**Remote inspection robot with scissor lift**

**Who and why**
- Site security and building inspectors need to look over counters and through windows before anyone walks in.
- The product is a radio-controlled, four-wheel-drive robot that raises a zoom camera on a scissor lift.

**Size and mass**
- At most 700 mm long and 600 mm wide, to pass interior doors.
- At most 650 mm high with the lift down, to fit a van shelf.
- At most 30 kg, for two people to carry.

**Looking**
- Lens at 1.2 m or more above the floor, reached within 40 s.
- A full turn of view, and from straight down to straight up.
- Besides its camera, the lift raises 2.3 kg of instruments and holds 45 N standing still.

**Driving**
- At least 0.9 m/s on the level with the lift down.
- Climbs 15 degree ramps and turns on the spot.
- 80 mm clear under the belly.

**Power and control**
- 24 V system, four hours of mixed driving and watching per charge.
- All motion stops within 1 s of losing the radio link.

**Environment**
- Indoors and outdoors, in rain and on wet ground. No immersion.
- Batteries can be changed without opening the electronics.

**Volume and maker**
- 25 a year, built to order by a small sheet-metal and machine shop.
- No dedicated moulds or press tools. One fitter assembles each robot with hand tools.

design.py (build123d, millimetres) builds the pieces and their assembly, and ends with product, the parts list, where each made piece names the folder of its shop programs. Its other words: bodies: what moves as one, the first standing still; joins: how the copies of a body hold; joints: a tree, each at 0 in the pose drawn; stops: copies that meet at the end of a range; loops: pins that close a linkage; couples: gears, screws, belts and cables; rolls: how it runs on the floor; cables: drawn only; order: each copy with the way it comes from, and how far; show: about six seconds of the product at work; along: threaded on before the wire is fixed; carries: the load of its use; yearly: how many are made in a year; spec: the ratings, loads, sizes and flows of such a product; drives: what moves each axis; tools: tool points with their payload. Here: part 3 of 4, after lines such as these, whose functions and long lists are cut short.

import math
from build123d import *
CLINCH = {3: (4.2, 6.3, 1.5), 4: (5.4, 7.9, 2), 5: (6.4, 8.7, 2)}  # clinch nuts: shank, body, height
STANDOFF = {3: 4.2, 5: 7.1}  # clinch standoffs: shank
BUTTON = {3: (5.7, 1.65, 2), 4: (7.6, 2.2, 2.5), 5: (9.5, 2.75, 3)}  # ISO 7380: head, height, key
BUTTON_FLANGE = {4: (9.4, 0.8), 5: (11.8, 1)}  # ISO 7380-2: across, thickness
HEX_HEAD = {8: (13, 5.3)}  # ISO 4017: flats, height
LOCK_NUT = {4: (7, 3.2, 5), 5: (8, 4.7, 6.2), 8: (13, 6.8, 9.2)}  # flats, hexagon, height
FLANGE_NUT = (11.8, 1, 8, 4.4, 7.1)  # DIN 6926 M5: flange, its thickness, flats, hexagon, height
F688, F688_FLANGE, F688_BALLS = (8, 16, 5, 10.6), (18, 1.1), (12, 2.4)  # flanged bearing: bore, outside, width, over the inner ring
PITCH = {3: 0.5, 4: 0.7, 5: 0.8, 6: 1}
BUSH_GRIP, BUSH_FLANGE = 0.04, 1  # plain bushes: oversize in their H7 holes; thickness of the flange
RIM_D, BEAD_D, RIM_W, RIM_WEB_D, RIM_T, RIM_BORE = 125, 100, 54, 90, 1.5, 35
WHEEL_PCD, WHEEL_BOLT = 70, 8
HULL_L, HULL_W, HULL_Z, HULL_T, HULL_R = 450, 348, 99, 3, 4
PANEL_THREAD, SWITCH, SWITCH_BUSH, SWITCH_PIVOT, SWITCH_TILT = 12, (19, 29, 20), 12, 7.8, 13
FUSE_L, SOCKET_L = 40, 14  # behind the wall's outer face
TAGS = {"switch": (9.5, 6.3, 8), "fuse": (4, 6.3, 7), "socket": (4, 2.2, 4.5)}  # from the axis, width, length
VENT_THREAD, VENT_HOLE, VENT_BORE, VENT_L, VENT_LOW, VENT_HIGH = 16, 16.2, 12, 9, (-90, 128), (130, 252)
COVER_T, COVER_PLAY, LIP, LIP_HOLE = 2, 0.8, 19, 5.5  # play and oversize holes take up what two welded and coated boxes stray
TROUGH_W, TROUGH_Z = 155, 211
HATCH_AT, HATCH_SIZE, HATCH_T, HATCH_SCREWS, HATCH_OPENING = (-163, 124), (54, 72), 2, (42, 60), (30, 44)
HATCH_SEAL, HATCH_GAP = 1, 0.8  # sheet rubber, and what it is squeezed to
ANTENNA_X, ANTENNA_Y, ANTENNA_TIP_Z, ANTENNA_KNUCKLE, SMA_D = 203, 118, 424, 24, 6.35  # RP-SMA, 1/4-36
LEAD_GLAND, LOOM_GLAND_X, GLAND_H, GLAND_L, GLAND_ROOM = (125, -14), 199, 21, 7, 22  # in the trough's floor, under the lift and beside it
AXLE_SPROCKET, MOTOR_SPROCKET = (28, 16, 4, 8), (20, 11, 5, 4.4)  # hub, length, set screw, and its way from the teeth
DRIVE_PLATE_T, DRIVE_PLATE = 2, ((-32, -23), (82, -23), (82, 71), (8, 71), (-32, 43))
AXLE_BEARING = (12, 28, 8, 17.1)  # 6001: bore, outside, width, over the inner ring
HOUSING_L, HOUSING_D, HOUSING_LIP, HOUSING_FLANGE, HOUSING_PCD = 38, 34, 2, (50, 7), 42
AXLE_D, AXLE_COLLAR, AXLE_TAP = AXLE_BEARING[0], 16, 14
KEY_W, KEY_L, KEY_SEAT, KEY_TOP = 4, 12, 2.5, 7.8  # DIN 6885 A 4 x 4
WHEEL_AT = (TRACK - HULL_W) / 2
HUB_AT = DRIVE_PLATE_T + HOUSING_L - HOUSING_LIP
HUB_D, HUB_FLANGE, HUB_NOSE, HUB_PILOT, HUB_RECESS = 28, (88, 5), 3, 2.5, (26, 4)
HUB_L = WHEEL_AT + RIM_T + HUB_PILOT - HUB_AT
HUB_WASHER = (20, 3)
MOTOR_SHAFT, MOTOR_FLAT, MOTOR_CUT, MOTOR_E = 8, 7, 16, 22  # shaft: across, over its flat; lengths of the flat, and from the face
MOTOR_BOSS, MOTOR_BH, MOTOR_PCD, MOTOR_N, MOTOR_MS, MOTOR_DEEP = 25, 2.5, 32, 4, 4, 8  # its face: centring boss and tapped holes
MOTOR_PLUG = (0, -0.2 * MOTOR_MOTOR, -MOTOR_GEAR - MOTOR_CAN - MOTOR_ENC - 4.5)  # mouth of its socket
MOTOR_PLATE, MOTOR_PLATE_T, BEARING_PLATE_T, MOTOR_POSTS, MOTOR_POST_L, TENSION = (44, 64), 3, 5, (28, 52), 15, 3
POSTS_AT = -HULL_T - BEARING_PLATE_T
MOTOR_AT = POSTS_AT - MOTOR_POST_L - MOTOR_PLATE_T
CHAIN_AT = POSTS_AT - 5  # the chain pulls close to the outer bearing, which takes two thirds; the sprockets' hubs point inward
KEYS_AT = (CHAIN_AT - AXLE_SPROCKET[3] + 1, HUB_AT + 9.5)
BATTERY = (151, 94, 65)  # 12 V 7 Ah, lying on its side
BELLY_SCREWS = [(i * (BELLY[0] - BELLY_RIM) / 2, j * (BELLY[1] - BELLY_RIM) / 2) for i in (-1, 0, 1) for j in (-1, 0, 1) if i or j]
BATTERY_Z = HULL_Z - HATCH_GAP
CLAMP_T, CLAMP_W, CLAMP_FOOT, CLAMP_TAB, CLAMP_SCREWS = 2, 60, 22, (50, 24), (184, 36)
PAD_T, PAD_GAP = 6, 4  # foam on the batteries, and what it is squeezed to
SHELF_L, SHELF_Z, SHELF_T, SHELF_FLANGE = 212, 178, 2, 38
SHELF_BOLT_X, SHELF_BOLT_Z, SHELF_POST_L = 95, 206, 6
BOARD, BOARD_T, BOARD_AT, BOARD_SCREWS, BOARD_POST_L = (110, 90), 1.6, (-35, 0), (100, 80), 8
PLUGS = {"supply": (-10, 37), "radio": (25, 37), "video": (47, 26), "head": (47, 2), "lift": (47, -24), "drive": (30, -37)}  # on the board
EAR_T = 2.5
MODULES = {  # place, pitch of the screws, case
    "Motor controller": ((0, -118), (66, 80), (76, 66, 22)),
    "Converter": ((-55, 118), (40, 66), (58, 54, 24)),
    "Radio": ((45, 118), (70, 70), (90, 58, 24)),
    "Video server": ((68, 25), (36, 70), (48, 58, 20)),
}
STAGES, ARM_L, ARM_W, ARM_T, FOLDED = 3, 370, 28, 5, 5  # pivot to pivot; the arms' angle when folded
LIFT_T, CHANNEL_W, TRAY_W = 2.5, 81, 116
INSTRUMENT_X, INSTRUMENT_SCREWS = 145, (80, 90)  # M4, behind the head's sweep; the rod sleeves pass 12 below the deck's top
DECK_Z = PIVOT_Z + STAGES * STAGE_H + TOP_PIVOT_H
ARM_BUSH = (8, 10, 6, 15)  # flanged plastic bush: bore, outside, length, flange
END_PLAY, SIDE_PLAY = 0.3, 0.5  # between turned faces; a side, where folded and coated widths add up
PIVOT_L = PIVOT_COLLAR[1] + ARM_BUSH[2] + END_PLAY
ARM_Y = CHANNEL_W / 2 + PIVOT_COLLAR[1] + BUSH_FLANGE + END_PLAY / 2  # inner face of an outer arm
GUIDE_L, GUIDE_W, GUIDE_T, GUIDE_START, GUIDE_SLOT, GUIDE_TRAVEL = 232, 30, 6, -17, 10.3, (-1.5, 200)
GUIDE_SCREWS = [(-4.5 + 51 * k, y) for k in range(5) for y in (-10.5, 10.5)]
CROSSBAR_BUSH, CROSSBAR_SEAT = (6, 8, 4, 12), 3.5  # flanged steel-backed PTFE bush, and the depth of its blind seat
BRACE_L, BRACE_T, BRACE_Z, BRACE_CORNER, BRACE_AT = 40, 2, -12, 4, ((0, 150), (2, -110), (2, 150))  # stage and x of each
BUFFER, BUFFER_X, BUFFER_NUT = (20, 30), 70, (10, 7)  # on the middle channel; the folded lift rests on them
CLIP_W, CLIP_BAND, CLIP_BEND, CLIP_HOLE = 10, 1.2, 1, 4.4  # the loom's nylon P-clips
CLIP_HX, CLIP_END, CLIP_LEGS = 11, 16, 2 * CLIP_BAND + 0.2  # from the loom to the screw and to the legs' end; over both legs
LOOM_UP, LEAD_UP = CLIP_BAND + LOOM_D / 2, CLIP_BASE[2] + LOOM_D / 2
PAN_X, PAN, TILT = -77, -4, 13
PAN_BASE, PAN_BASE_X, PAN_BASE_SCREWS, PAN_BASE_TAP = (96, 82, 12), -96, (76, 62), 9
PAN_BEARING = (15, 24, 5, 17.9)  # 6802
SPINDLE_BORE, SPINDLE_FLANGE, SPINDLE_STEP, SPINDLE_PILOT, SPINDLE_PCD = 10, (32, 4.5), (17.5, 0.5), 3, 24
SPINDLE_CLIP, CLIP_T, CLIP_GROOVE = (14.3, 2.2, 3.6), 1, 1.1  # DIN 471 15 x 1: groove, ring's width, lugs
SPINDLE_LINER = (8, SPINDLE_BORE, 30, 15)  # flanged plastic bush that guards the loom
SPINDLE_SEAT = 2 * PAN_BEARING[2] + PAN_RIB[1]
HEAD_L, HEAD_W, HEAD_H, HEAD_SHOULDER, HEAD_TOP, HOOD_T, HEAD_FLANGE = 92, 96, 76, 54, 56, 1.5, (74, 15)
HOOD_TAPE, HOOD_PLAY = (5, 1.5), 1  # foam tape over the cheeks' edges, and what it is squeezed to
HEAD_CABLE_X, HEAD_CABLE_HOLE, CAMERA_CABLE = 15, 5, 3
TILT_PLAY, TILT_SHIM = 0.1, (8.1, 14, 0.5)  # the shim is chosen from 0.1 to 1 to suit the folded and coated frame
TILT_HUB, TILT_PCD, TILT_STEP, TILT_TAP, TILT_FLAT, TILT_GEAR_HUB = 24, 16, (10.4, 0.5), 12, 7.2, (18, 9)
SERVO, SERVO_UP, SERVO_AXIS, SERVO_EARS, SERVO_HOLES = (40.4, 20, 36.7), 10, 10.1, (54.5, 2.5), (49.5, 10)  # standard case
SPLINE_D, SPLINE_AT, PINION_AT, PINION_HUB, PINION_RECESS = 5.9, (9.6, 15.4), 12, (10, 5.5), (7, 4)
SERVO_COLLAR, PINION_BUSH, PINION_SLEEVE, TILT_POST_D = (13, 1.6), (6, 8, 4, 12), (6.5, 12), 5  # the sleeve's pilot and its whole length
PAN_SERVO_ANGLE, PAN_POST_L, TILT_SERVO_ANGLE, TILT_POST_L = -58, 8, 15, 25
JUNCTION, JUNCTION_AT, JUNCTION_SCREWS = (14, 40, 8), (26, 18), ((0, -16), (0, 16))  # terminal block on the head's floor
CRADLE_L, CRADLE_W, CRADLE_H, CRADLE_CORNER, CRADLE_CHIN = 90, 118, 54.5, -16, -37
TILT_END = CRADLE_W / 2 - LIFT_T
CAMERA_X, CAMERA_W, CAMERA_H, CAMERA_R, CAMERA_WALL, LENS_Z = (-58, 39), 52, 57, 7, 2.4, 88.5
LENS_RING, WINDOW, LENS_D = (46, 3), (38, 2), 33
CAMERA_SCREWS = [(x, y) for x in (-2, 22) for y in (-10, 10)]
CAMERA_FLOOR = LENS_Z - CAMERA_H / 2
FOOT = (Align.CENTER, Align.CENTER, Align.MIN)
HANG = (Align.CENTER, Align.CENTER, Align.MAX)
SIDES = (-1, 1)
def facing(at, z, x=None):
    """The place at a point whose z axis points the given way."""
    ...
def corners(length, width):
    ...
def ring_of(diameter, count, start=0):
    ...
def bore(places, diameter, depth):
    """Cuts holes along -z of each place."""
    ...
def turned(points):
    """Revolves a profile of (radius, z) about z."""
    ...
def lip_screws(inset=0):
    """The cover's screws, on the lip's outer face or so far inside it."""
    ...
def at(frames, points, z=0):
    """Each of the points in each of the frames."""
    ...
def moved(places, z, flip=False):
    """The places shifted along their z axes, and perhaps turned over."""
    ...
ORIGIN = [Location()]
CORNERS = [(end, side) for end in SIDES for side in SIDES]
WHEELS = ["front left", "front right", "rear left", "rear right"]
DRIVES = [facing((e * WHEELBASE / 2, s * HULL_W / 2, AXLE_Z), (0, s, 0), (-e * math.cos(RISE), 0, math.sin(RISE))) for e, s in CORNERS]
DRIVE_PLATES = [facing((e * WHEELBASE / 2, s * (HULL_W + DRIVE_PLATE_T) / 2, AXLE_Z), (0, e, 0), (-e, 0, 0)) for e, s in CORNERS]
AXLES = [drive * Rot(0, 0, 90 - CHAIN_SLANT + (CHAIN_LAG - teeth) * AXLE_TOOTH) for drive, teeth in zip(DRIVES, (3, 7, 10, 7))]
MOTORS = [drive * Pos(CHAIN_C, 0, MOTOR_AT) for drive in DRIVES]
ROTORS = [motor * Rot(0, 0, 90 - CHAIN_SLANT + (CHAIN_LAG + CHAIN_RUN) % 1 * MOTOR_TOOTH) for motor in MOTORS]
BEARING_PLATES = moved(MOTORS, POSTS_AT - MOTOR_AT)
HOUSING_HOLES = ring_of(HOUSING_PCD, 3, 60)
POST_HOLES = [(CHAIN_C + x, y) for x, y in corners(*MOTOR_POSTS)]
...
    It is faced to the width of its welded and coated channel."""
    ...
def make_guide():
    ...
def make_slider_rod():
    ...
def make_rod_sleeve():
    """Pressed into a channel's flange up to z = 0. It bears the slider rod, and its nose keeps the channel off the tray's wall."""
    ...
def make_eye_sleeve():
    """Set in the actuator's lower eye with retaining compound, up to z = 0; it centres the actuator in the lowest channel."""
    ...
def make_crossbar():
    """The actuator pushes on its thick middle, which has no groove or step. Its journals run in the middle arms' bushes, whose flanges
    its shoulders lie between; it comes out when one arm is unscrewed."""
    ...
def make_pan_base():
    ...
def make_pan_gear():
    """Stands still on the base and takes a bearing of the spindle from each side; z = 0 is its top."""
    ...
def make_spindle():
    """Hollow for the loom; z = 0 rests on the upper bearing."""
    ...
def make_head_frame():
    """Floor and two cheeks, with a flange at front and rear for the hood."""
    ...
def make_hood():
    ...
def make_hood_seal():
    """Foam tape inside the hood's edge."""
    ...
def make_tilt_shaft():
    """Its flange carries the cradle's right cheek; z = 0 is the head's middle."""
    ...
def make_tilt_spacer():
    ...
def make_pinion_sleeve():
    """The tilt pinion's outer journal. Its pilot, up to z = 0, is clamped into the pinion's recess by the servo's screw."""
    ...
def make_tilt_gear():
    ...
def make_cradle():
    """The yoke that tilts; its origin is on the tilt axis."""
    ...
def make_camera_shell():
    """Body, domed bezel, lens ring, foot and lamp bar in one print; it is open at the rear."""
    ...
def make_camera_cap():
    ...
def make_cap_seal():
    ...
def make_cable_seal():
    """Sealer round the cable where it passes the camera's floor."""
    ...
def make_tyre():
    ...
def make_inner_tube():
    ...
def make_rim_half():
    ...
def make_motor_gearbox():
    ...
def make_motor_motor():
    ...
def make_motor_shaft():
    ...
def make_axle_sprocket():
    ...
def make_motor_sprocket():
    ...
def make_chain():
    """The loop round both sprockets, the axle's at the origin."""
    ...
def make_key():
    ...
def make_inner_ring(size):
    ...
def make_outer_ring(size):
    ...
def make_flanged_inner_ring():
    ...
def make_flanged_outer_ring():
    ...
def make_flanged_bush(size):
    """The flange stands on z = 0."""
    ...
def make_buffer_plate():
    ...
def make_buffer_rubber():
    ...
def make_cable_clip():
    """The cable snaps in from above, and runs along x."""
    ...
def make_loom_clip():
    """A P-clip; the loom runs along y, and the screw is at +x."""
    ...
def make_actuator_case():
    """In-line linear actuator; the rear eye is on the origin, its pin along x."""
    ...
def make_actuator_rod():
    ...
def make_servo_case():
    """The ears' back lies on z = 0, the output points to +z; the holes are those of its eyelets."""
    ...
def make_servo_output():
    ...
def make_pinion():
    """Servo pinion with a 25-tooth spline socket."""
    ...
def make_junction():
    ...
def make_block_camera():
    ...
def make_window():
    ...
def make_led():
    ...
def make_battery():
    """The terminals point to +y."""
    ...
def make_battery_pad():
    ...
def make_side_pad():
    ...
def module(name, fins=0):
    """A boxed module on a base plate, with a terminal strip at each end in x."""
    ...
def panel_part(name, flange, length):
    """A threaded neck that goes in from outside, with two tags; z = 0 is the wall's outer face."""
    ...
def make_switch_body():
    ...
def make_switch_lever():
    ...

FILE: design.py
def make_fuse_holder():
    with BuildPart() as holder:
        add(panel_part("fuse", (17, 3), FUSE_L))
        Cylinder(6.5, 12, align=FOOT)  # the cap
    return holder.part


def make_charge_socket():
    with BuildPart() as socket:
        add(panel_part("socket", (13.8, 2), SOCKET_L))
        bore([Pos(0, 0, 2)], 6.3, 10)
        with Locations((0, 0, -8)):
            Cylinder(1.2, 9, align=FOOT)
    return socket.part


def make_socket_cap():
    """Its strap is left off."""
    with BuildPart() as cap:
        Cylinder(7.5, 3, align=FOOT)
        Cylinder(3.25, 5, align=HANG)
        bore(moved(ORIGIN, -5, flip=True), 3, 5)
    return cap.part


def make_vent():
    with BuildPart() as vent:
        add(hexagon(20, 3))
        Cylinder(10, 9, align=FOOT)
        Cylinder(VENT_THREAD / 2, VENT_L, align=HANG)
        bore([Pos(0, 0, 7.5)], VENT_BORE, VENT_L + 7.5)
        with Locations((0, 0, 5.5)):
            with PolarLocations(0, 2, 0, 180):
                Box(22, 7.5, 4, mode=Mode.SUBTRACT)
    return vent.part


def make_gland():
    """Body, seals and dome nut as one; z = 0 is the panel's outer face."""
    with BuildPart() as gland:
        turned([(0, -GLAND_L), (PANEL_THREAD / 2, -GLAND_L), (PANEL_THREAD / 2, 0), (7.4, 0), (7.4, GLAND_H - 3), (5, GLAND_H), (0, GLAND_H)])
        with Locations((0, 0, 1)):
            add(hexagon(15, 4))
        with Locations((0, 0, 6)):
            add(hexagon(15, 7.5))
        Hole(3.5)
    return gland.part


def make_antenna_jack():
    with BuildPart() as jack:
        with BuildSketch(Plane.XY.offset(-COVER_T)):
            RegularPolygon(4, 6, major_radius=False)
        extrude(amount=-2)
        with Locations((0, 0, -COVER_T)):
            Cylinder(SMA_D / 2, 11, align=FOOT)
            Cylinder(2, 8, align=HANG)
    return jack.part


def make_antenna():
    """2.4 GHz whip; its knuckle is bent so that it stands upright on the rear slope."""
    knuckle = ANTENNAS[0] * Pos(0, 0, ANTENNA_KNUCKLE)
    length = ANTENNA_TIP_Z - knuckle.position.Z
    upright = ANTENNAS[0].inverse() * Pos(knuckle.position)
    with BuildPart(mode=Mode.PRIVATE) as whip:
        turned([(0, 0), (6.3, 0), (6.3, 0.2 * length), (5.5, 0.57 * length), (2.8, 0.77 * length), (2.3, length - 1), (1.4, length), (0, length)])
    with BuildPart() as antenna:
        with Locations((0, 0, 2)):
            Cylinder(6, ANTENNA_KNUCKLE - 2, align=FOOT)
        with Locations((0, 0, ANTENNA_KNUCKLE)):
            Sphere(6.8)
        add(whip.part.moved(upright))
        bore([Pos(0, 0, 10)], SMA_D, 8)
    return antenna.part


def make_grommet(hole, inside, t):
    """z = 0 is the panel's outer face."""
    with BuildPart() as grommet:
        with Locations((0, 0, -t / 2)):
            Cylinder(hole / 2, t)
        with Locations((0, 0, 0.75), (0, 0, -t - 0.75)):
            Cylinder(hole / 2 + 1.5, 1.5)
        Hole(inside / 2)
    return grommet.part


# ---------------------------------------------------------------- bought: fasteners


def hex_socket(top, key, depth):
    extrude(Pos(0, 0, top) * Face(Wire.make_polygon(ring_of(key / math.cos(math.pi / 6), 6))), depth, dir=(0, 0, -1), mode=Mode.SUBTRACT)


def make_button_screw(d, length):
    head, height, key = BUTTON[d]
    with BuildPart() as screw:
        with BuildSketch(Plane.XZ):
            with BuildLine():
                Polyline((0.22 * head, height), (0, height), (0, -length), (0.38 * d, -length), (d / 2, 0.12 * d - length), (d / 2, 0), (head / 2, 0), (head / 2, 0.15 * height))
                ThreePointArc((head / 2, 0.15 * height), (0.385 * head, 0.68 * height), (0.22 * head, height))
            make_face()
        revolve(axis=Axis.Z)
        hex_socket(height, key, 0.65 * height)
    return screw.part


def make_flanged_screw(d, length):
    flange, thick = BUTTON_FLANGE[d]
    with BuildPart() as screw:
        add(make_button_screw(d, length))
        add(spacer(d, flange, thick))
    return screw.part


def make_set_screw(d, length):
    with BuildPart() as screw:
        Cylinder(d / 2, length, align=HANG)
        chamfer(screw.edges().group_by(Axis.Z)[0], 0.12 * d)
        hex_socket(0, d / 2, d / 2)
    return screw.part


def make_tapping_screw():
    with BuildPart() as screw:
        turned([(0, 2.4), (1.8, 2.4), (2.75, 1.4), (2.75, 0), (1.45, 0), (1.45, -7.2), (0.3, -9.5), (0, -9.5)])
        with Locations((0, 0, 2.4)):
            Box(3, 0.7, 1.4, align=HANG, mode=Mode.SUBTRACT)
            Box(0.7, 3, 1.4, align=HANG, mode=Mode.SUBTRACT)
    return screw.part


def hexagon(flats, height):
    with BuildPart(mode=Mode.PRIVATE) as part:
        with BuildSketch():
            RegularPolygon(flats / 2, 6, major_radius=False, rotation=30)
        extrude(amount=height)
    return part.part


def make_hex_bolt(d, length):
    flats, height = HEX_HEAD[d]
    with BuildPart() as bolt:
        add(hexagon(flats, height))
        with Locations((0, 0, height)):
            Cone(flats / 2 + 1.25 * height, flats / 2, height, align=HANG, mode=Mode.INTERSECT)
        Cylinder(d / 2, length, align=HANG)
    return bolt.part


def make_lock_nut(d):
    flats, high, total = LOCK_NUT[d]
    with BuildPart() as nut:
        add(hexagon(flats, high))
        with Locations((0, 0, high)):
            Cone(0.47 * flats, 0.4 * flats, total - high, align=FOOT)
        Hole(d / 2)
    return nut.part


def make_flange_nut():
    flange, thick, flats, high, total = FLANGE_NUT
    with BuildPart() as nut:
        add(hexagon(flats, high))
        Cylinder(flange / 2, thick, align=FOOT)
        Cylinder(0.47 * flats, total, align=FOOT)
        Hole(5 / 2)
    return nut.part


def make_hex_sleeve(d, flats, length):
    """A thin nut, or a standoff threaded right through."""
    with BuildPart() as sleeve:
        add(hexagon(flats, length))
        Hole(d / 2)
    return sleeve.part


def make_clinch_nut(d):
    shank, body, height = CLINCH[d]
    with BuildPart() as nut:
        turned([(d / 2, -0.9), (shank / 2, -0.9), (shank / 2, 0), (body / 2, 0), (body / 2, height), (d / 2, height)])
    return nut.part

def make_circlip(size):
    groove, width, lug = size
    r = groove / 2
    with BuildPart() as clip:
        with BuildSketch():
            with Locations((0, 0.2 * width)):
                Circle(r + 0.8 * width)
            Rectangle(2.6 * lug, r + lug, align=(Align.CENTER, Align.MAX))
            Circle(r + lug, mode=Mode.INTERSECT)
            Circle(r, mode=Mode.SUBTRACT)
            Rectangle(0.75 * lug, 2 * r, align=(Align.CENTER, Align.MAX), mode=Mode.SUBTRACT)
            with Locations(*[(s * 0.83 * lug, -r - 0.35 * lug) for s in SIDES]):
                Circle(0.22 * lug, mode=Mode.SUBTRACT)
        extrude(amount=CLIP_T / 2, both=True)
    return clip.part


if __name__ == "__main__":
    m3x6, m3x8, m3x10, m3x12, m3x16 = (make_button_screw(3, length) for length in (6, 8, 10, 12, 16))
    m4x8, m4x10, m4x12, m4x16 = (make_button_screw(4, length) for length in (8, 10, 12, 16))
    m5x8, m5x10, m5x25 = (make_button_screw(5, length) for length in (8, 10, 25))
    clinch = {d: make_clinch_nut(d) for d in CLINCH}
    washer5, wide4, wide5 = spacer(5.3, 10, 1), spacer(4.3, 12, 1), spacer(5.3, 15, 1)
    flanged_outer, flanged_inner, fuse_holder = make_flanged_outer_ring(), make_flanged_inner_ring(), make_fuse_holder()

    def each(places, piece):
        return [place * piece for place in places]

    wheels = moved(AXLES, WHEEL_AT)
    axle_bearings = [drive * Pos(0, 0, z) for drive in DRIVES for z in (DRIVE_PLATE_T, HUB_AT - AXLE_BEARING[2])]
    pan_bearings = [PAN_AXIS * Pos(0, 0, z) for z in (-SPINDLE_SEAT, -PAN_BEARING[2])]
    tilt_bearings = moved([HEAD * cheek for cheek in TILT_CHEEKS], F688_FLANGE[1], flip=True)
    motor_bearings = moved(BEARING_PLATES, -F688_FLANGE[1])
    axle_sprockets, motor_sprockets = moved(AXLES, CHAIN_AT), moved(ROTORS, CHAIN_AT - MOTOR_AT)
    tray_sleeve_at = ARM_Y - BUSH_FLANGE - SIDE_PLAY - TRAY_W / 2
    servo_posts = [at([servo], SERVO_SCREWS, SERVO_EARS[1]) for servo in SERVOS]
    left_cheek = TILT_SHAFT * Location((0, 0, -CRADLE_W / 2), (180, 0, 0))

    def set_screws(places, radius, z):
        return [place * facing((radius, 0, z), (1, 0, 0)) for place in places]

    assembly = Compound(children=[
        Location() * make_hull(),  # Hull-1
        *each(HULL_CORNERS, make_corner_seal()),  # Corner seal
        *each(moved(HULL_NUTS, -HULL_T, flip=True), clinch[4]),  # Hull nut
        *each(DRIVE_PLATES, make_drive_plate()),  # Drive plate
        *each(moved(DRIVES, DRIVE_PLATE_T), make_axle_housing()),  # Axle housing
        *each(at(DRIVES, HOUSING_HOLES, DRIVE_PLATE_T + HOUSING_FLANGE[1]), m4x16),  # Housing screw
        *each(axle_bearings, make_outer_ring(AXLE_BEARING)),  # Axle bearing outer
        *each(axle_bearings, make_inner_ring(AXLE_BEARING)),  # Axle bearing inner
        *each(moved(AXLES, DRIVE_PLATE_T + AXLE_BEARING[2]), make_axle_spacer()),  # Axle spacer
        *each(AXLES, make_axle()),  # Axle
        *each([axle * Pos(AXLE_D / 2 - KEY_SEAT, 0, z) for axle in AXLES for z in KEYS_AT], make_key()),  # Key
        *each(axle_sprockets, make_axle_sprocket()),  # Axle sprocket
        *each(set_screws(axle_sprockets, AXLE_D / 2 - KEY_SEAT + KEY_W + 6, -AXLE_SPROCKET[3]), make_set_screw(4, 6)),  # Axle set screw
        *each(moved(AXLES, HUB_AT), make_hub()),  # Hub
        *each(moved(AXLES, HUB_AT + HUB_L - HUB_RECESS[1]), make_hub_washer()),  # Hub washer
        *each(moved(AXLES, HUB_AT + HUB_L - HUB_RECESS[1] + HUB_WASHER[1]), m4x12),  # Hub screw
        *each(wheels, make_tyre()),  # Tyre
        *each(wheels, make_inner_tube()),  # Inner tube
        *each(wheels, make_rim_half()),  # Outer rim
        *each(moved(wheels, 0, flip=True), make_rim_half()),  # Inner rim
        *each(at(wheels, WHEEL_HOLES, RIM_T), make_hex_bolt(WHEEL_BOLT, 20)),  # Wheel bolt
        *each(moved(at(wheels, WHEEL_HOLES), -RIM_T - HUB_FLANGE[1], flip=True), make_lock_nut(WHEEL_BOLT)),  # Wheel nut
        *each(BEARING_PLATES, make_bearing_plate()),  # Bearing plate
        *each(motor_bearings, flanged_outer),  # Motor bearing outer
        *each(motor_bearings, flanged_inner),  # Motor bearing inner
        *each(at(DRIVES, POST_HOLES, POSTS_AT - MOTOR_POST_L), make_hex_sleeve(4, 7, MOTOR_POST_L)),  # Motor post
        *each(moved(at(DRIVES, POST_HOLES), MOTOR_AT, flip=True), m4x10),  # Post screw
        *each(MOTORS, make_motor_plate()),  # Motor plate
        *each(at(DRIVES, POST_HOLES, DRIVE_PLATE_T), make_flanged_screw(4, 16)),  # Tension screw
        *each(MOTORS, make_motor_gearbox()),  # Gear motor
        *each(MOTORS, make_motor_motor()),  # Motor can
        *each(at(MOTORS, MOTOR_HOLES, MOTOR_PLATE_T), m4x10),  # Motor screw
        *each(ROTORS, make_motor_shaft()),  # Motor shaft
        *each(motor_sprockets, make_motor_sprocket()),  # Motor sprocket
        *each(set_screws(motor_sprockets, MOTOR_FLAT - MOTOR_SHAFT / 2 + 6, -MOTOR_SPROCKET[3]), make_set_screw(5, 6)),  # Motor set screw
        *each(moved(DRIVES, CHAIN_AT), make_chain()),  # Chain

        Pos(0, 0, BATTERY_Z) * make_battery_plate(),  # Battery plate-1
        Pos(0, 0, BATTERY_Z) * make_battery_seal(),  # Battery seal-1
        *each(moved(at(ORIGIN, BELLY_SCREWS), BATTERY_Z - HULL_T, flip=True), m4x10),  # Battery plate screw
        *each([Location((0, s * BATTERY[1] / 2, BATTERY_Z), (0, 0, 90 - 90 * s)) for s in SIDES], make_battery()),  # Battery
        Pos(0, 0, BATTERY_Z + BATTERY[2] + PAD_GAP) * make_battery_pad(),  # Battery pad-1
        *each(SIDE_PADS, make_side_pad()),  # Side pad
        Pos(0, 0, BATTERY_Z) * make_battery_clamp(),  # Battery clamp-1
        *each(moved(CLAMP_FEET, -CLAMP_T - HULL_T, flip=True), m4x12),  # Clamp screw
        *each(CLAMP_FEET, make_lock_nut(4)),  # Clamp nut
        PANEL["switch"] * make_switch_body(),  # Main switch-1
        SWITCH_LEVER * make_switch_lever(),  # Switch lever-1
        PANEL["fuse"] * fuse_holder,  # Fuse holder-1
        PANEL["charge fuse"] * fuse_holder,  # Charge fuse-1
        PANEL["socket"] * make_charge_socket(),  # Charge socket-1
        PANEL["socket"] * Pos(0, 0, 2) * make_socket_cap(),  # Socket cap-1
        *each([PANEL["switch"], *moved([*PANEL.values()][1:], -HULL_T, flip=True)], make_hex_sleeve(PANEL_THREAD, 14, 2.5)),  # Panel nut
        *each(VENTS, make_vent()),  # Vent
        *each(moved(VENTS[:1], -HULL_T, flip=True) + moved(VENTS[1:], -COVER_T, flip=True), make_hex_sleeve(VENT_THREAD, 22, 5)),  # Vent nut
        Location() * make_shelf(),  # Shelf-1
        *each(moved(SHELF_BOLTS, -HULL_T - SHELF_POST_L), spacer(5, STANDOFF[5], SHELF_POST_L)),  # Shelf post
        *each(SHELF_BOLTS, m5x10),  # Shelf screw
        *each(moved(MODULE_SCREWS, -SHELF_T, flip=True), clinch[3]),  # Module nut
        Pos(*MODULES["Motor controller"][0], SHELF_TOP) * module("Motor controller", fins=7),  # Motor controller-1
        Pos(*MODULES["Converter"][0], SHELF_TOP) * module("Converter", fins=6),  # Converter-1
        Pos(*MODULES["Radio"][0], SHELF_TOP) * module("Radio"),  # Radio-1
        Pos(*MODULES["Video server"][0], SHELF_TOP) * module("Video server"),  # Video server-1
        *each(moved(MODULE_SCREWS, EAR_T), m3x6),  # Module screw
        *each(BOARD_POSTS, spacer(3, STANDOFF[3], BOARD_POST_L)),  # Board post
        Pos(*BOARD_AT, BOARD_Z) * make_control_board(),  # Control board-1
        *each(moved(BOARD_POSTS, BOARD_POST_L + BOARD_T), m3x6),  # Board screw

        Location() * make_cover(),  # Cover-1
        Location() * make_trough_floor(),  # Trough floor-1
        *each([Location((0, s * (TROUGH_W + COVER_T) / 2, 0), (90, 0, 0)) for s in SIDES], make_trough_wall()),  # Trough wall
        Location() * make_gasket(),  # Gasket-1
        *each(lip_screws(), m4x8),  # Cover screw
        HATCH * make_hatch_seal(),  # Hatch seal-1
        HATCH * Pos(0, 0, HATCH_GAP) * make_hatch(),  # Hatch-1
        *each(moved(at([HATCH], corners(*HATCH_SCREWS)), -COVER_T, flip=True), clinch[3]),  # Hatch nut
        *each(at([HATCH], corners(*HATCH_SCREWS), HATCH_GAP + HATCH_T), m3x8),  # Hatch screw
        *each(ANTENNAS, make_antenna_jack()),  # Antenna jack
        *each(ANTENNAS, make_hex_sleeve(SMA_D, 8, 2)),  # Jack nut
        *each(ANTENNAS, make_antenna()),  # Antenna
        *each(GLANDS, make_gland()),  # Gland
        *each(moved(GLANDS, -COVER_T, flip=True), make_hex_sleeve(PANEL_THREAD, 18, 5)),  # Gland nut

        Pos(0, 0, TROUGH_Z) * make_base_tray(),  # Base tray-1
        *each(moved(LIFT_FEET, LIFT_T), clinch[5]),  # Base nut
        *each(moved(LIFT_FEET, -COVER_T, flip=True), m5x8),  # Base screw
        CHANNELS[0] * make_lower_channel(),  # Lower channel-1
        CHANNELS[1] * make_middle_channel(),  # Middle channel-1
        CHANNELS[2] * make_upper_channel(),  # Upper channel-1
        *each(BRACES, make_cross_brace()),  # Cross brace
        CHANNELS[0] * Pos(0, 0, BRACE_Z) * make_tie_plate(),  # Tie plate-1
        ARMS[0] * make_lower_loom_arm(),  # Lower loom arm-1
        *each([ARMS[1], ARMS[4]], make_outer_arm()),  # Outer arm
        *each([ARMS[2] * Rot(0, 180, 0), ARMS[3]], make_drive_arm()),  # Drive arm
        ARMS[5] * make_upper_loom_arm(),  # Upper loom arm-1
        *each(ARM_BUSHES, make_flanged_bush(ARM_BUSH)),  # Arm bush
        *each(moved(PIVOTS, PIVOT_L, flip=True), make_pivot_sleeve()),  # Pivot sleeve
        *each(moved(PIVOTS, PIVOT_L), make_flanged_screw(5, 20)),  # Pivot screw
        *each(moved([PIVOTS[n - 1] for n in NUT_PIVOTS], -LIFT_T, flip=True), make_flange_nut()),  # Pivot nut
        KNEE_ROD * make_knee_rod(),  # Knee rod-1
        *each(moved(TRAY_PIVOTS, tray_sleeve_at), make_tray_sleeve()),  # Tray sleeve
        *each(moved(TRAY_PIVOTS, tray_sleeve_at, flip=True), wide5),  # Tray sleeve washer
        *each(moved(TRAY_PIVOTS, tray_sleeve_at - 1, flip=True), make_lock_nut(5)),  # Tray nut
        *each(TRAY_PIVOTS, washer5),  # Tray washer
        *each(moved(TRAY_PIVOTS, 1), m5x25),  # Tray screw
        *each(GUIDES, make_guide()),  # Guide strip
        *each(at(GUIDES, GUIDE_SCREWS, GUIDE_T), m3x10),  # Guide screw
        *each(GUIDE_NUTS, clinch[3]),  # Guide nut
        *each(SLIDERS, make_slider_rod()),  # Slider rod
        *each(ROD_ENDS, wide4),  # Rod washer
        *each(moved(ROD_ENDS, 1), m4x10),  # Rod screw
        *each(ROD_SLEEVES, make_rod_sleeve()),  # Rod sleeve
        *each(EYE_SLEEVES, make_eye_sleeve()),  # Eye sleeve
        CROSSBAR * make_crossbar(),  # Crossbar-1
        *each(CROSSBAR_BUSHES, make_flanged_bush(CROSSBAR_BUSH)),  # Crossbar bush
        ACTUATOR * make_actuator_case(),  # Actuator-1
        ACTUATOR * make_actuator_rod(),  # Actuator rod-1
        *each(BUFFERS, make_buffer_plate()),  # Buffer plate
        *each(BUFFERS, make_buffer_rubber()),  # Rest buffer
        *each(moved(BUFFERS, -LIFT_T, flip=True), m5x8),  # Buffer screw
        LEAD_CLIP * make_cable_clip(),  # Cable clip-1
        *each([place * Location((0, CLIP_HX, 0), (0, 0, -90)) for place in CLIPS], make_loom_clip()),  # Loom clip
        *each(moved(CLIPS[:-1], CLIP_LEGS), make_flanged_screw(4, 8)),  # Clip screw
        CLIPS[-1] * Pos(0, 0, CLIP_LEGS) * make_flanged_screw(4, 10),  # Deck clip screw-1
        *each(CLIP_NUTS, clinch[4]),  # Clip nut
        Pos(0, 0, DECK_Z) * make_top_tray(),  # Top tray-1
        *each(moved(at([Pos(INSTRUMENT_X, 0, DECK_Z)], corners(*INSTRUMENT_SCREWS)), -LIFT_T, flip=True), clinch[4]),  # Instrument nut

        Pos(PAN_BASE_X, 0, DECK_Z) * make_pan_base(),  # Pan base-1
        *each(moved(at([Pos(PAN_BASE_X, 0, DECK_Z)], corners(*PAN_BASE_SCREWS)), -LIFT_T, flip=True), m3x10),  # Pan base screw
        PAN_AXIS * make_pan_gear(),  # Pan gear-1
        *each(at([PAN_AXIS], PAN_HOLES), m3x16),  # Pan gear screw
        *each(pan_bearings, make_outer_ring(PAN_BEARING)),  # Pan bearing outer
        *each(pan_bearings, make_inner_ring(PAN_BEARING)),  # Pan bearing inner
        PAN_AXIS * Rot(0, 0, PAN) * make_spindle(),  # Spindle-1
        PAN_AXIS * Pos(0, 0, -SPINDLE_SEAT - CLIP_GROOVE / 2) * make_circlip(SPINDLE_CLIP),  # Spindle clip-1
        HEAD * Pos(0, 0, SPINDLE_PILOT) * make_flanged_bush(SPINDLE_LINER),  # Spindle liner-1
        HEAD * make_head_frame(),  # Head frame-1
        *each(at([HEAD], SPINDLE_HOLES, LIFT_T), m3x6),  # Spindle screw
        *each(servo_posts[0], make_hex_sleeve(3, 5.5, PAN_POST_L)),  # Pan post
        *each(servo_posts[1], spacer(3, TILT_POST_D, TILT_POST_L)),  # Tilt post
        *each(moved(servo_posts[0], PAN_POST_L + LIFT_T) + moved(servo_posts[1], TILT_POST_L + LIFT_T), m3x6),  # Servo post screw
        *each(SERVOS, make_servo_case()),  # Servo
        *each(moved(at(SERVOS, SERVO_SCREWS), 0, flip=True), m3x6),  # Servo screw
        *each(OUTPUTS, make_servo_output()),  # Servo output
        *each(OUTPUTS, make_pinion()),  # Pinion
        OUTPUTS[0] * Pos(0, 0, PINION_FLOOR) * m3x8,  # Pinion screw-1
        *each(moved(OUTPUTS[1:], PINION_FLOOR, flip=True), make_pinion_sleeve()),  # Pinion sleeve
        OUTPUTS[1] * Pos(0, 0, PINION_FLOOR + PINION_SLEEVE[1]) * make_button_screw(3, 20),  # Sleeve screw-1
        HEAD * PINION_SEAT * make_flanged_bush(PINION_BUSH),  # Pinion bush-1
        HEAD * Pos(*JUNCTION_AT, LIFT_T) * make_junction(),  # Junction block-1
        *each(at([HEAD * Pos(*JUNCTION_AT, LIFT_T)], JUNCTION_SCREWS, JUNCTION[2]), m3x12),  # Junction screw
        *each([HEAD * place for place in moved(JUNCTION_HOLES, -LIFT_T, flip=True)], clinch[3]),  # Junction nut
        *each(tilt_bearings, flanged_outer),  # Tilt bearing outer
        *each(tilt_bearings, flanged_inner),  # Tilt bearing inner
        TILT_SHAFT * make_tilt_shaft(),  # Tilt shaft-1
        TILT_GEAR * make_tilt_gear(),  # Tilt gear-1
        *each(set_screws([TILT_GEAR], TILT_FLAT - F688[0] / 2 + 5, -TILT_GEAR_HUB[1] / 2), make_set_screw(4, 5)),  # Tilt set screw
        TILT_SHAFT * Pos(0, 0, TILT_SHIM[2] - TILT_END) * make_tilt_spacer(),  # Tilt spacer-1
        TILT_SHAFT * Pos(0, 0, -TILT_END) * spacer(*TILT_SHIM),  # Tilt shim-1
        HEAD * make_hood(),  # Hood-1
        *each([HEAD * Pos(0, s * ((HEAD_W - HOOD_TAPE[0]) / 2 - 1)) for s in SIDES], make_hood_seal()),  # Hood seal
        *each([HEAD * place for place in HOOD_SCREWS], m3x6),  # Hood screw
        *each([HEAD * place for place in moved(HOOD_SCREWS, -HOOD_T - LIFT_T, flip=True)], clinch[3]),  # Hood nut
        HEAD * Pos(HEAD_CABLE_X, 0, HEAD_H) * make_grommet(HEAD_CABLE_HOLE, CAMERA_CABLE, HOOD_T),  # Hood grommet-1
        CRADLE * make_cradle(),  # Cradle-1
        *each(at([TILT_SHAFT], TILT_HOLES, CRADLE_W / 2), m3x8),  # Cradle screw
        left_cheek * wide5,  # Cheek washer-1
        left_cheek * Pos(0, 0, 1) * make_button_screw(5, 12),  # Cheek screw-1
        CRADLE * make_camera_shell(),  # Camera shell-1
        CRADLE * make_block_camera(),  # Zoom camera-1
        *each(moved(at([CRADLE], CAMERA_SCREWS), CRADLE_H - LIFT_T, flip=True), m3x16),  # Camera screw
        CRADLE * make_cable_seal(),  # Cable seal-1
        CRADLE * make_camera_cap(),  # Camera cap-1
        CRADLE * make_cap_seal(),  # Cap seal-1
        *each([CRADLE * place for place in CAP_SCREWS], make_tapping_screw()),  # Cap screw
        CRADLE * LENS * Pos(0, 0, -LENS_RING[1] - 1) * make_window(),  # Window-1
        *each([CRADLE * place for place in LEDS], make_led()),  # Lamp
    ])


# ---------------------------------------------------------------- product

BLUE, BLACK = "#3f9fdc paint", "black paint"
SHEET, BAR, ACETAL = "aluminium 5052-H32", "aluminium 6061-T6", "acetal (POM)"
REARWARD, LEFT, RIGHT, UP, DOWN = [1, 0, 0], [0, -1, 0], [0, 1, 0], [0, 0, 1], [0, 0, -1]
ARM_COPIES = ["Lower loom arm-1", "Outer arm-1", "Drive arm-1", "Drive arm-2", "Outer arm-2", "Upper loom arm-1"]  # left and right, from the lowest stage


def xyz(vector):
    return [round(v, 3) + 0 for v in vector]


def axis_of(place, way=1):
    return xyz(Plane(place).z_dir * way)


def named(name, first, last=None):
    """The copies of a piece from the first to the last."""
    return [f"{name}-{n}" for n in range(first, (last or first) + 1)]


def share(k, **counts):
    """The copies that belong to the k-th of several like groups."""
    return [copy for name, n in counts.items() for copy in named(name.replace("_", " "), k * n + 1, (k + 1) * n)]


def thread(d, start, end, male=False, pitch=None):
    return {"male": male, "d": d, "pitch": pitch or PITCH[d], "from": xyz(start), "to": xyz(end)}


def tapped(d, points, z0, z1):
    return [thread(d, (x, y, z0), (x, y, z1)) for x, y in points]


def shank(d, length):
    return [thread(d, (0, 0, 0), (0, 0, -length), True)]


def shop(material, finish, *names):
    return {name: {"folder": name.lower().replace(" ", "_"), "material": material, "finish": finish} for name in names}


def stock(size, *names, finish="stainless steel"):
    return {name: {"bought": size, "finish": finish} for name in names}


def unit(size, finish, material, grams, **words):
    return {"bought": size, "finish": finish, "material": material, "grams": grams, **words}


def put(copies, way=None, travel=60, **words):
    step = {"put": [copies] if isinstance(copies, str) else copies, **words}
    return {**step, "from": xyz(way), "travel": travel} if way is not None else step


def fit(name, places, travel=30, way=1, first=1):
    """Steps that bring the copies in along their places' axes, one step for each direction."""
    steps = {}
    for n, place in enumerate(places, first):
        steps.setdefault(tuple(axis_of(place, way)), []).append(f"{name}-{n}")
    return [put(copies, direction, travel) for direction, copies in steps.items()]


def group(name, *steps):
    return {"group": name, "steps": list(steps)}


def hinge(name, on, moves, place, axis=RIGHT, **words):
    return {"name": name, "type": "hinge", "on": on, "moves": moves, "at": xyz(place.position), "axis": axis, **words}


def pin(first, second, place):
    return {"between": [first, second], "at": xyz(place.position), "axis": RIGHT}


def pivot_nut(n):
    return f"Pivot nut-{NUT_PIVOTS.index(n) + 1}"


def pivots(first, last):
    return named("Pivot sleeve", first, last) + named("Pivot screw", first, last) + [pivot_nut(n) for n in NUT_PIVOTS if first <= n <= last]


def tray_pivots(k):
    return share(k, Tray_sleeve=2, Tray_sleeve_washer=2, Tray_nut=2, Tray_washer=2, Tray_screw=2)


def arm_bushes(n):
    return share(n - 1, Arm_bush=3) + [f"Crossbar bush-{n - 2}"] * ARM_COPIES[n - 1].startswith("Drive")


def outer_arm(n):
    return [ARM_COPIES[n - 1], *arm_bushes(n)]

def clips(first, last):
    return named("Loom clip", first, last) + named("Clip screw", first, last)


def drive_steps(k):
    """One corner: housing, axle, the motor in its cage, and chain."""
    name, out, inward, n = WHEELS[k], axis_of(DRIVES[k]), axis_of(DRIVES[k], -1), k + 1
    keyway, flat = xyz(Plane(AXLES[k]).x_dir), xyz(Plane(ROTORS[k]).x_dir)
    return [
        put(f"Drive plate-{n}", out),
        group(f"{name} housing",
              put(f"Axle housing-{n}"),
              put(share(2 * k + 1, Axle_bearing_outer=1, Axle_bearing_inner=1), inward),
              put(f"Axle spacer-{n}", inward),
              put(share(2 * k, Axle_bearing_outer=1, Axle_bearing_inner=1), inward)),
        put(f"@{name} housing", out),
        put(share(k, Housing_screw=3), out),
        group(f"{name} axle",
              put(f"Axle-{n}"), put(f"Key-{2 * n - 1}", keyway), put(f"Axle sprocket-{n}", inward), put(f"Axle set screw-{n}", keyway)),
        put(f"@{name} axle", path=[xyz(Vector(inward) * 100), [0, 0, 200]]),
        group(f"{name} motor",
              put(share(k, Gear_motor=1, Motor_can=1, Motor_shaft=1)),
              put(f"Motor plate-{n}", out), put(share(k, Motor_screw=4), out),
              put(f"Motor sprocket-{n}", out), put(f"Motor set screw-{n}", flat, 40),
              put(share(k, Motor_post=4), out), put(share(k, Post_screw=4), inward, 150),
              group(f"{name} outer bearing", put(f"Bearing plate-{n}"), put(share(k, Motor_bearing_outer=1, Motor_bearing_inner=1), inward)),
              put(f"@{name} outer bearing", out)),
        put(f"@{name} motor", path=[xyz(Vector(inward) * 5), [0, 0, 200]]),
        put(share(k, Tension_screw=4), out),
        put(f"Chain-{n}", in_place="wound"),
    ]


def wheel_steps(k):
    name, out, inward = f"{WHEELS[k]} wheel", axis_of(DRIVES[k]), axis_of(DRIVES[k], -1)
    return [group(name, put(share(k, Tyre=1, Inner_tube=1, Outer_rim=1, Inner_rim=1)), put(f"Hub-{k + 1}", inward),
                  put(share(k, Wheel_bolt=4), out), put(share(k, Wheel_nut=4), inward)),
            put(f"Key-{2 * k + 2}", Plane(AXLES[k]).x_dir), put(f"@{name}", out, 100), put(f"Hub washer-{k + 1}", out), put(f"Hub screw-{k + 1}", out)]


def pivot_steps(*numbers):
    """The screw from outside, and the nut from inside the channel."""
    return [*[put(f"Pivot screw-{n}", axis_of(PIVOTS[n - 1]), 30) for n in numbers],
            *[put(pivot_nut(n), axis_of(PIVOTS[n - 1], -1), 15) for n in numbers if n in NUT_PIVOTS]]


def arm_steps(stage, *left_pivots):
    """Both outer arms of a stage, each with its bushes pressed in and its sleeves put into these beforehand."""
    return [step for k, n, out, inward in ((0, 2 * stage + 1, LEFT, RIGHT), (1, 2 * stage + 2, RIGHT, LEFT))
            for step in (group(f"arm {n}", put(ARM_COPIES[n - 1]), put(arm_bushes(n), inward), put([f"Pivot sleeve-{p + k}" for p in left_pivots], inward)),
                         put(f"@arm {n}", out))]


def guide_nut_steps(k):
    count = 2 * len(GUIDE_SCREWS)
    return fit("Guide nut", GUIDE_NUTS[k * count:(k + 1) * count], 15, first=k * count + 1)


def clip_steps(first, last):
    return [step for name in ("Loom clip", "Clip screw") for step in fit(name, CLIPS[first - 1:last], first=first)]


def tray_steps(k):
    places, first = TRAY_PIVOTS[2 * k:2 * k + 2], 2 * k + 1
    way_out = ([[12, 0, 0], [0, 0, 19], [60, 0, 0]], [[6, 0, 0], [0, 0, 60]])[k]  # between the knee rod and the base's rear wall; through the deck's front window
    return [*fit("Tray washer", places, first=first), *fit("Tray screw", places, first=first),
            *[put(f"{name}-{n}", path=[xyz(Plane(place).z_dir * -20), *way_out]) for name in ("Tray sleeve washer", "Tray nut") for n, place in enumerate(places, first)]]


def slider_steps(k):
    guides, ends = GUIDES[2 * k:2 * k + 2], ROD_ENDS[2 * k:2 * k + 2]
    return [*fit("Guide strip", guides, first=2 * k + 1),
            *fit("Guide screw", at(guides, GUIDE_SCREWS), first=2 * k * len(GUIDE_SCREWS) + 1),
            put(f"Slider rod-{k + 1}", LEFT, 160),
            *fit("Rod washer", ends, first=2 * k + 1), *fit("Rod screw", ends, first=2 * k + 1)]


def servo_steps(k):
    """The pan pinion goes on under the floor afterwards, the tilt pinion and its sleeve beforehand. Collar or sleeve place the servo before its screws are drawn."""
    name, out = ("Pan", "Tilt")[k], axis_of(SERVOS[k])
    pinion = [put(copy, out) for copy in (["Pinion-1", "Pinion screw-1"], ["Pinion-2", "Pinion sleeve-1", "Sleeve screw-1"])[k]]
    return [group(f"{name} servo", put(share(k, Servo=1, Servo_output=1)), *pinion * k,
                  put(named(f"{name} post", 1, 4), out), put(share(k, Servo_screw=4), axis_of(SERVOS[k], -1))),
            put(f"@{name} servo", path=[xyz(Vector(out) * -12), [0, 0, 100]]), put(share(k, Servo_post_screw=4), out), *pinion * (1 - k)]


def along(body, *stops, frame=Location()):
    """Points of a cable on one body, given in a frame: x, y, z, and perhaps the cable's heading there."""
    return [[body, xyz((frame * Pos(*stop[:3])).position), *([axis_of(frame * facing((0, 0, 0), stop[3:]))] if stop[3:] else [])] for stop in stops]


def cable(d, colour, *runs):
    return {"d": d, "finish": f"{colour} rubber", "through": [stop for run in runs for stop in run]}


def wire(d, colour, *stops):
    return cable(d, colour, along("hull", *stops))


def pole(side, sign):
    """The tip of a battery's plus (1) or minus (-1) terminal."""
    return side * (BATTERY[0] / 2 - 15), side * (BATTERY[1] + 6), BATTERY_Z + BATTERY[2] / 2 + sign * 20


def terminal(name, end, y):
    """A place on a module's front (-1) or rear (1) terminal strip."""
    (x0, y0), _, (length, _, _) = MODULES[name]
    return x0 + end * (length / 2 + 4), y0 + y, SHELF_TOP + EAR_T + 5


def plug(name):
    return BOARD_AT[0] + PLUGS[name][0], BOARD_AT[1] + PLUGS[name][1], BOARD_Z + BOARD_T + 3


def tag(name, side):
    """The tip of a tag behind the rear wall; the switch's two stand one above the other."""
    kind = name.split()[-1]
    (off, _, reach), depth = TAGS[kind], {"switch": HULL_T + SWITCH[2], "fuse": FUSE_L, "socket": SOCKET_L}[kind]
    return tuple((PANEL[name] * Rot(0, 0, 90 * (name == "switch")) * Pos(side * off, 0, -depth - reach)).position)


def clipped(body, way, *numbers):
    """Where the loom enters and leaves its clips, as it runs forward (-1) or rearward (1)."""
    runs = [(CLIPS[n - 1], way * round(Plane(CLIPS[n - 1]).x_dir.X)) for n in numbers]
    return [stop for place, x in runs for stop in along(body, *[(e * x * CLIP_W / 2, CLIP_HX, LOOM_UP, x, 0, 0) for e in SIDES], frame=place)]


def gland(k):
    return along("hull", (0, 0, -GLAND_L, 0, 0, 1), (0, 0, GLAND_H, 0, 0, 1), frame=GLANDS[k])


def motor_lead(k):
    """From a motor's socket, under the shelf and up through its window to the controller."""
    (end, side), last = CORNERS[k], terminal("Motor controller", CORNERS[k][0], 3 - 3 * CORNERS[k][1])
    tip = (MOTORS[k] * Pos(*MOTOR_PLUG)).position
    x = end * (99 + 3 * side)
    return wire(5, "grey", (*tip, 0, -side, 0), (tip.X - end * 17, tip.Y - side * 17, tip.Z, -end, 0, 0), (x, tip.Y - side * 17 - 24, 163, 0, -1, 0),
                (x, -85, 163, 0, -1, 0), (end * 74, last[1], 170, -end, 0, 0.8), (*last, -end, 0, 0))


def coax(k, y, *stops):
    jack = ANTENNAS[k] * Pos(0, 0, -COVER_T - 8)
    return wire(2.5, "black", (*terminal("Radio", 1, y), 1, 0, 0), *stops, (*jack.position, *axis_of(jack)))


OUTSIDE = ARM_Y + ARM_T + LOOM_UP  # the loom's y beside an outer arm
FRONT_KNEE = [*along("lower left arm", (-122, -54.5, 2, -1, -0.2, -0.1), (-170, -61, -3, -1, 0, -0.1), frame=ARM_FRAMES[0]),
              *along("middle channel", (-210, -43, 6, 0, 1, 0), (-187, -20, 3, 1, 0, 0), (-165, -22, 3, 1, -0.15, 0.1), frame=CHANNELS[1])]
HEAD_RIGHT, HEAD_LEFT, CRADLE_UP, CRADLE_DOWN = axis_of(TILT_SHAFT), axis_of(TILT_SHAFT, -1), axis_of(CRADLE), axis_of(CRADLE, -1)
CAMERA_FRONT, CAMERA_REAR, CHANNEL_DOWN = axis_of(CRADLE * LENS), axis_of(CRADLE * LENS, -1), axis_of(CHANNELS[0], -1)
WHEEL_UNIT = "pneumatic wheel 3.00-4, 254 x 80, two-part steel rim, 4 holes on 70"
MOTOR_UNIT = "planetary gear motor 42 mm, 24 V, 110 rpm, 2.7 N m, encoder"  # brushed, 51 to 1, 2.8 A; its shaft bears 120 N sideways
# The actuator holds the deck both ways, folded too. Its end switches lie beyond the lift's range, in the 5 mm of spare stroke.
ACTUATOR_UNIT = "in-line electric linear actuator 12 V, 4 A, 2500 N, 4 mm/s, stroke 125, push and pull, self-locking, with end switches and potentiometer"
F688_UNIT = "flanged ball bearing F688-2RS, 8 x 16 x 5"
BUFFER_UNIT = "rubber buffer 20 x 30 with one tapped hole M5, 45 N/mm"
SERVO_UNIT = "digital multi-turn standard servo 6 V, metal gears, 1 N m, programmable travel, dead band 1 us"
SWITCH_UNIT = "sealed heavy-duty toggle switch M12, on-off, 30 A 24 V DC"
SPROCKET_THREAD = [thread(screw, (hub / 2, 0, -z), (r, 0, -z)) for (hub, _, screw, z), r in ((AXLE_SPROCKET, KEY_TOP), (MOTOR_SPROCKET, MOTOR_SHAFT / 2))]
PANEL_NECK = [thread(PANEL_THREAD, (0, 0, 0), (0, 0, -SOCKET_L), True, 1)]

product = {
    "name": "Four-wheel-drive inspection robot with scissor lift",
    "yearly": 25,
    "pieces": {
        **shop(SHEET, BLUE, "Hull", "Battery plate", "Cover", "Trough floor", "Trough wall", "Base tray", "Top tray", "Lower channel", "Middle channel",
               "Upper channel", "Cross brace", "Tie plate", "Head frame", "Hood", "Cradle"),
        **shop(SHEET, BLACK, "Hatch", "Drive plate"),
        **shop(SHEET, "aluminium", "Shelf", "Battery clamp"),
        **shop(BAR, "aluminium", "Motor plate", "Bearing plate", "Outer arm", "Drive arm", "Lower loom arm", "Upper loom arm", "Axle housing", "Axle spacer",
               "Eye sleeve", "Knee rod", "Tilt spacer", "Tilt gear"),
        **shop(BAR, "black anodised", "Hub", "Hub washer", "Pan gear"),
        **shop("steel C45", "zinc steel", "Axle"),
        **shop("alloy steel 42CrMo4", "zinc steel", "Slider rod", "Crossbar"),
        **shop("stainless steel 303", "stainless steel", "Spindle", "Tilt shaft", "Pivot sleeve", "Tray sleeve", "Pinion sleeve"),
        **shop("rubber EPDM", "black rubber", "Hatch seal", "Battery seal"),
        **shop(ACETAL, "black plastic", "Guide strip", "Pan base"),
        **shop(ACETAL, "white plastic", "Rod sleeve"),
        **shop("ASA", "black plastic", "Camera shell", "Camera cap"),
        **shop("FR4", "green plastic", "Control board"),

        "Tyre": unit(WHEEL_UNIT, "black rubber", "rubber", 750),
        "Inner tube": unit(WHEEL_UNIT, "black rubber", "rubber", 150),
        "Outer rim": unit(WHEEL_UNIT, "#e0ded4 paint", "steel", 190),
        "Inner rim": unit(WHEEL_UNIT, BLACK, "steel", 190),
        "Gear motor": unit(MOTOR_UNIT, "steel", "steel and zinc", 350, threads=tapped(MOTOR_MS, MOTOR_HOLES, 0, -MOTOR_DEEP)),
        "Motor can": unit(MOTOR_UNIT, "grey zinc steel", "zinc steel", 352),
        "Motor shaft": unit(MOTOR_UNIT, "steel", "steel C45", 11.8),
        "Axle sprocket": unit("sprocket 04C, 20 teeth, bore 12, keyway 4", "blackened steel", "steel", 73, threads=SPROCKET_THREAD[:1]),
        "Motor sprocket": unit("sprocket 04C, 14 teeth, bore 8", "blackened steel", "steel", 28, threads=SPROCKET_THREAD[1:]),
        "Chain": unit("roller chain 04C-1, simplex, 34 pitches, with connecting link", "steel", "steel", 30),
        "Key": unit("parallel key DIN6885 A 4 x 4 x 12", "steel", "steel", 1.4),
        "Actuator": unit(ACTUATOR_UNIT, BLACK, "aluminium", 850),
        "Actuator rod": unit(ACTUATOR_UNIT, "stainless steel", "stainless steel", 150),
        "Arm bush": unit("flanged plain bush 8 x 10 x 6, flange 15, plastic", "dark grey plastic", "PA6", 0.4),
        "Crossbar bush": unit("flanged composite bush 6 x 8 x 4, flange 12", "tin-plated steel", "steel", 1.13),  # bears 2500 N standing, 1000 N swinging
        "Pinion bush": unit("flanged plain bush 6 x 8 x 4, flange 12, plastic", "dark grey plastic", "PA6", 0.22),
        "Buffer plate": unit(BUFFER_UNIT, "zinc steel", "steel", 7, threads=tapped(5, [(0, 0)], 0, BUFFER_NUT[1])),
        "Rest buffer": unit(BUFFER_UNIT, "black rubber", "rubber CR", 11),
        "Cable clip": unit("self-adhesive clip for cable 4 to 6 mm", "black plastic", "PA6", 0.4),
        "Loom clip": unit("nylon P-clip 6 mm, 10 wide, M4, black", "black plastic", "PA6", 0.65, flexible=True),
        "Servo": unit(SERVO_UNIT, "black plastic", "PA6", 55),
        "Servo output": unit(SERVO_UNIT, "brass", "brass", 1, threads=tapped(3, [(0, 0)], SPLINE_AT[1], SPLINE_AT[1] - 5)),
        "Pinion": unit("servo pinion, module 1, 18 teeth, 25-tooth spline", "blackened steel", "steel", 13),
        "Zoom camera": unit("30 x zoom block camera 12 V 4 W", "black plastic", "ABS", 230,
                            threads=tapped(3, CAMERA_SCREWS, CAMERA_FLOOR + CAMERA_WALL, CAMERA_FLOOR + CAMERA_WALL + 6)),
        "Window": unit("glass disc 38 x 2", "clear", "glass", 6),
        "Lamp": unit("LED lamp 9 mm with resistor, 12 V 0.3 W", "#e0b020 plastic", "PC", 1),
        "Spindle liner": unit("flanged plain bush 8 x 10 x 30, flange 15, plastic", "dark grey plastic", "PA6", 1),
        "Junction block": unit("terminal block, two rows of 10 ways at 2.54, 6 A", "grey plastic", "PA6", 10),
        "Battery": unit("sealed lead-acid battery 12 V 7 Ah", "black plastic", "ABS", 2100),
        "Motor controller": unit("four-channel brushed motor controller 24 V, 4 x 10 A, two-way serial port, with encoder input and current limit for each channel",
                                 "black anodised", "aluminium", 120),
        "Converter": unit("DC-DC converter 24 V to 12 V, 10 A, with current limit and low-voltage cut-off", "aluminium", "aluminium", 110),
        "Radio": unit("wireless bridge 2.4 GHz with two Ethernet ports and a serial port, 12 V 4 W", "white plastic", "ABS", 90),
        "Video server": unit("video server 12 V 3 W", "grey plastic", "ABS", 60),
        "Main switch": unit(SWITCH_UNIT, "black plastic", "bakelite", 25, threads=[thread(PANEL_THREAD, (0, 0, SWITCH_BUSH - HULL_T), (0, 0, -HULL_T), True, 1)]),
        "Switch lever": unit(SWITCH_UNIT, "chrome", "brass", 3),
        "Fuse holder": unit("sealed panel fuse holder M12 with slow fuse 20 A, 6.3 x 32", "black plastic", "bakelite", 14, threads=PANEL_NECK),
        "Charge fuse": unit("sealed panel fuse holder M12 with quick fuse 3 A, 6.3 x 32", "black plastic", "bakelite", 14, threads=PANEL_NECK),
        "Charge socket": unit("sealed DC barrel socket, panel 5.5 x 2.5, M12, 24 V 5 A", "black plastic", "PA6", 3, threads=PANEL_NECK),
        "Socket cap": unit("rubber dust cap with strap", "black rubber", "rubber EPDM", 0.8),
        "Panel nut": unit("panel nut M12 x 1", "nickel", "brass", 1.2, threads=[thread(PANEL_THREAD, (0, 0, 2.5), (0, 0, 0), pitch=1)]),
        "Vent": unit("splash-proof louvred vent plug M16 x 1.5 with gauze and sealing ring, 1.1 cm2 free", "black plastic", "PA6", 3,
                     threads=[thread(VENT_THREAD, (0, 0, 0), (0, 0, -VENT_L), True, 1.5)]),
        "Vent nut": unit("nylon locknut M16 x 1.5", "black plastic", "PA6", 1.2, threads=[thread(VENT_THREAD, (0, 0, 5), (0, 0, 0), pitch=1.5)]),
        "Gland": unit("black nylon gland M12 x 1.5 with sealing ring, for cable 3.5 to 7 mm", "black plastic", "PA6", 4,
                      threads=[thread(PANEL_THREAD, (0, 0, 0), (0, 0, -GLAND_L), True, 1.5)]),
        "Gland nut": unit("nylon locknut M12 x 1.5", "black plastic", "PA6", 1, threads=[thread(PANEL_THREAD, (0, 0, 5), (0, 0, 0), pitch=1.5)]),
        "Antenna jack": unit("RP-SMA bulkhead jack with O-ring", "brass", "brass", 4, threads=[thread(SMA_D, (0, 0, 9), (0, 0, -COVER_T), True, 0.706)]),
        "Jack nut": unit("SMA panel nut 1/4-36", "brass", "brass", 0.5, threads=[thread(SMA_D, (0, 0, 2), (0, 0, 0), pitch=0.706)]),
        "Antenna": unit("whip antenna 2.4 GHz, RP-SMA", "black plastic", "TPE", 20, threads=[thread(SMA_D, (0, 0, 2), (0, 0, 10), pitch=0.706)]),
        "Hood grommet": unit("rubber grommet for a 5 mm hole, 5 x 3, 1.5 mm panel", "black rubber", "rubber", 0.19),
        "Hood seal": unit("self-adhesive closed-cell EPDM foam sealing tape 5 x 1.5", "black foam", "foam", 0.2),
        "Cap seal": unit("round sealing cord 2 mm, glued to a loop", "black rubber", "rubber EPDM", 0.7),
        "Cable seal": unit("polyurethane seam sealer, 0.2 ml", "grey rubber", "rubber", 0.15),
        "Corner seal": unit("polyurethane seam sealer, 1 ml", "grey rubber", "rubber", 0.8),
        "Gasket": unit("self-adhesive closed-cell EPDM foam sealing tape 6 x 5", "black foam", "foam", 7),
        "Battery pad": unit("self-adhesive foam pad 6 mm", "black foam", "foam", 7),
        "Side pad": unit("self-adhesive foam pad 3 mm", "black foam", "foam", 0.3),
        "Motor post": unit("hexagon standoff M4 x 15, female-female", "aluminium", "aluminium", 1.2, threads=tapped(4, [(0, 0)], 0, MOTOR_POST_L)),
        "Pan post": unit("hexagon standoff M3 x 8, female-female", "brass", "brass", 1.3, threads=tapped(3, [(0, 0)], 0, PAN_POST_L)),
        "Tilt post": unit("round standoff M3 x 25, 5 across, female-female", "brass", "brass", 3, threads=tapped(3, [(0, 0)], 0, TILT_POST_L)),
        "Tension screw": unit("flanged button head socket screw ISO 7380-2 M4 x 16", "stainless steel", "stainless steel", 2.2, threads=shank(4, 16)),
        "Clip screw": unit("flanged button head socket screw ISO 7380-2 M4 x 8", "black zinc steel", "steel", 1.4, threads=shank(4, 8)),
        "Deck clip screw": unit("flanged button head socket screw ISO 7380-2 M4 x 10", "stainless steel", "stainless steel", 1.6, threads=shank(4, 10)),
        "Pivot screw": unit("flanged button head socket screw ISO 7380-2 M5 x 20", "stainless steel", "stainless steel", 4.2, threads=shank(5, 20)),
        "Pivot nut": unit("flanged nylon-insert nut DIN 6926 M5", "stainless steel", "stainless steel", 2.2, threads=tapped(5, [(0, 0)], 0, FLANGE_NUT[3])),
        "Tilt shim": unit("shim ring 8 x 14 x 0.5, steel, DIN 988", "steel", "steel", 0.4),
        "Spindle clip": unit("shaft circlip DIN 471 15 x 1", "blackened spring steel", "spring steel", 0.7, flexible=True),
        "Rod washer": unit("large washer ISO7093 M4, 12 x 1", "zinc steel", "steel", 0.8),
        "Tray sleeve washer": unit("large washer ISO7093 M5, 15 x 1", "zinc steel", "steel", 1.2),
        "Cheek washer": unit("large washer ISO7093 M5, 15 x 1", "zinc steel", "steel", 1.2),
        **stock("BEARING 6001", "Axle bearing outer", "Axle bearing inner", finish="steel"),  # this and the next are the sealed kind, 2RS
        **stock("BEARING 6802", "Pan bearing outer", "Pan bearing inner", finish="steel"),
        **{f"{axis} bearing {ring}": unit(F688_UNIT, "steel", "steel", grams) for axis in ("Motor", "Tilt") for ring, grams in (("outer", 3), ("inner", 1.5))},
        # Screws in metal threads without a lock nut are set with thread locker, which also seals those that pass the hull's skin;
        # drive plates and axle housings are bedded in sealant. Neither is listed under joins
        **stock("ISO7380 M3x6", "Board screw", "Module screw", "Spindle screw", "Servo post screw", "Servo screw", "Hood screw"),
        **stock("ISO7380 M3x8", "Hatch screw", "Pinion screw", "Cradle screw"),
        **stock("ISO7380 M3x10", "Guide screw", "Pan base screw"),
        **stock("ISO7380 M3x12", "Junction screw"),
        **stock("ISO7380 M3x16", "Pan gear screw", "Camera screw"),
        **stock("ISO7380 M3x20", "Sleeve screw"),
        **stock("ISO7380 M4x8", "Cover screw"),
        **stock("ISO7380 M4x10", "Motor screw", "Post screw", "Battery plate screw", "Rod screw"),
        **stock("ISO7380 M4x12", "Clamp screw"),
        **stock("ISO7380 M4x16", "Housing screw"),
        **stock("ISO7380 M4x12", "Hub screw", finish="black zinc steel"),
        **stock("ISO7380 M5x8", "Base screw", "Buffer screw"),
        **stock("ISO7380 M5x10", "Shelf screw"),
        **stock("ISO7380 M5x12", "Cheek screw"),
        **stock("ISO7380 M5x25", "Tray screw"),
        **stock("ISO4026 M4x5", "Tilt set screw"),
        **stock("ISO4026 M4x6", "Axle set screw"),
        **stock("ISO4026 M5x6", "Motor set screw"),
        **stock("ISO4017 M8x20", "Wheel bolt", finish="#77736c zinc steel"),
        **stock("TAPPING 2.9x9.5", "Cap screw", finish="black zinc steel"),
        **stock("ISO10511 M4", "Clamp nut"),
        **stock("ISO7040 M5", "Tray nut"),
        **stock("ISO7040 M8", "Wheel nut", finish="zinc steel"),
        **stock("ISO7089 M5", "Tray washer"),
        **stock("CLINCH M3", "Module nut", "Hatch nut", "Guide nut", "Hood nut", "Junction nut"),
        **stock("CLINCH M4", "Hull nut", "Clip nut", "Instrument nut"),
        **stock("CLINCH M5", "Base nut"),
        **stock("STANDOFF M3x8", "Board post"),
        **stock("STANDOFF M5x6", "Shelf post"),
    },
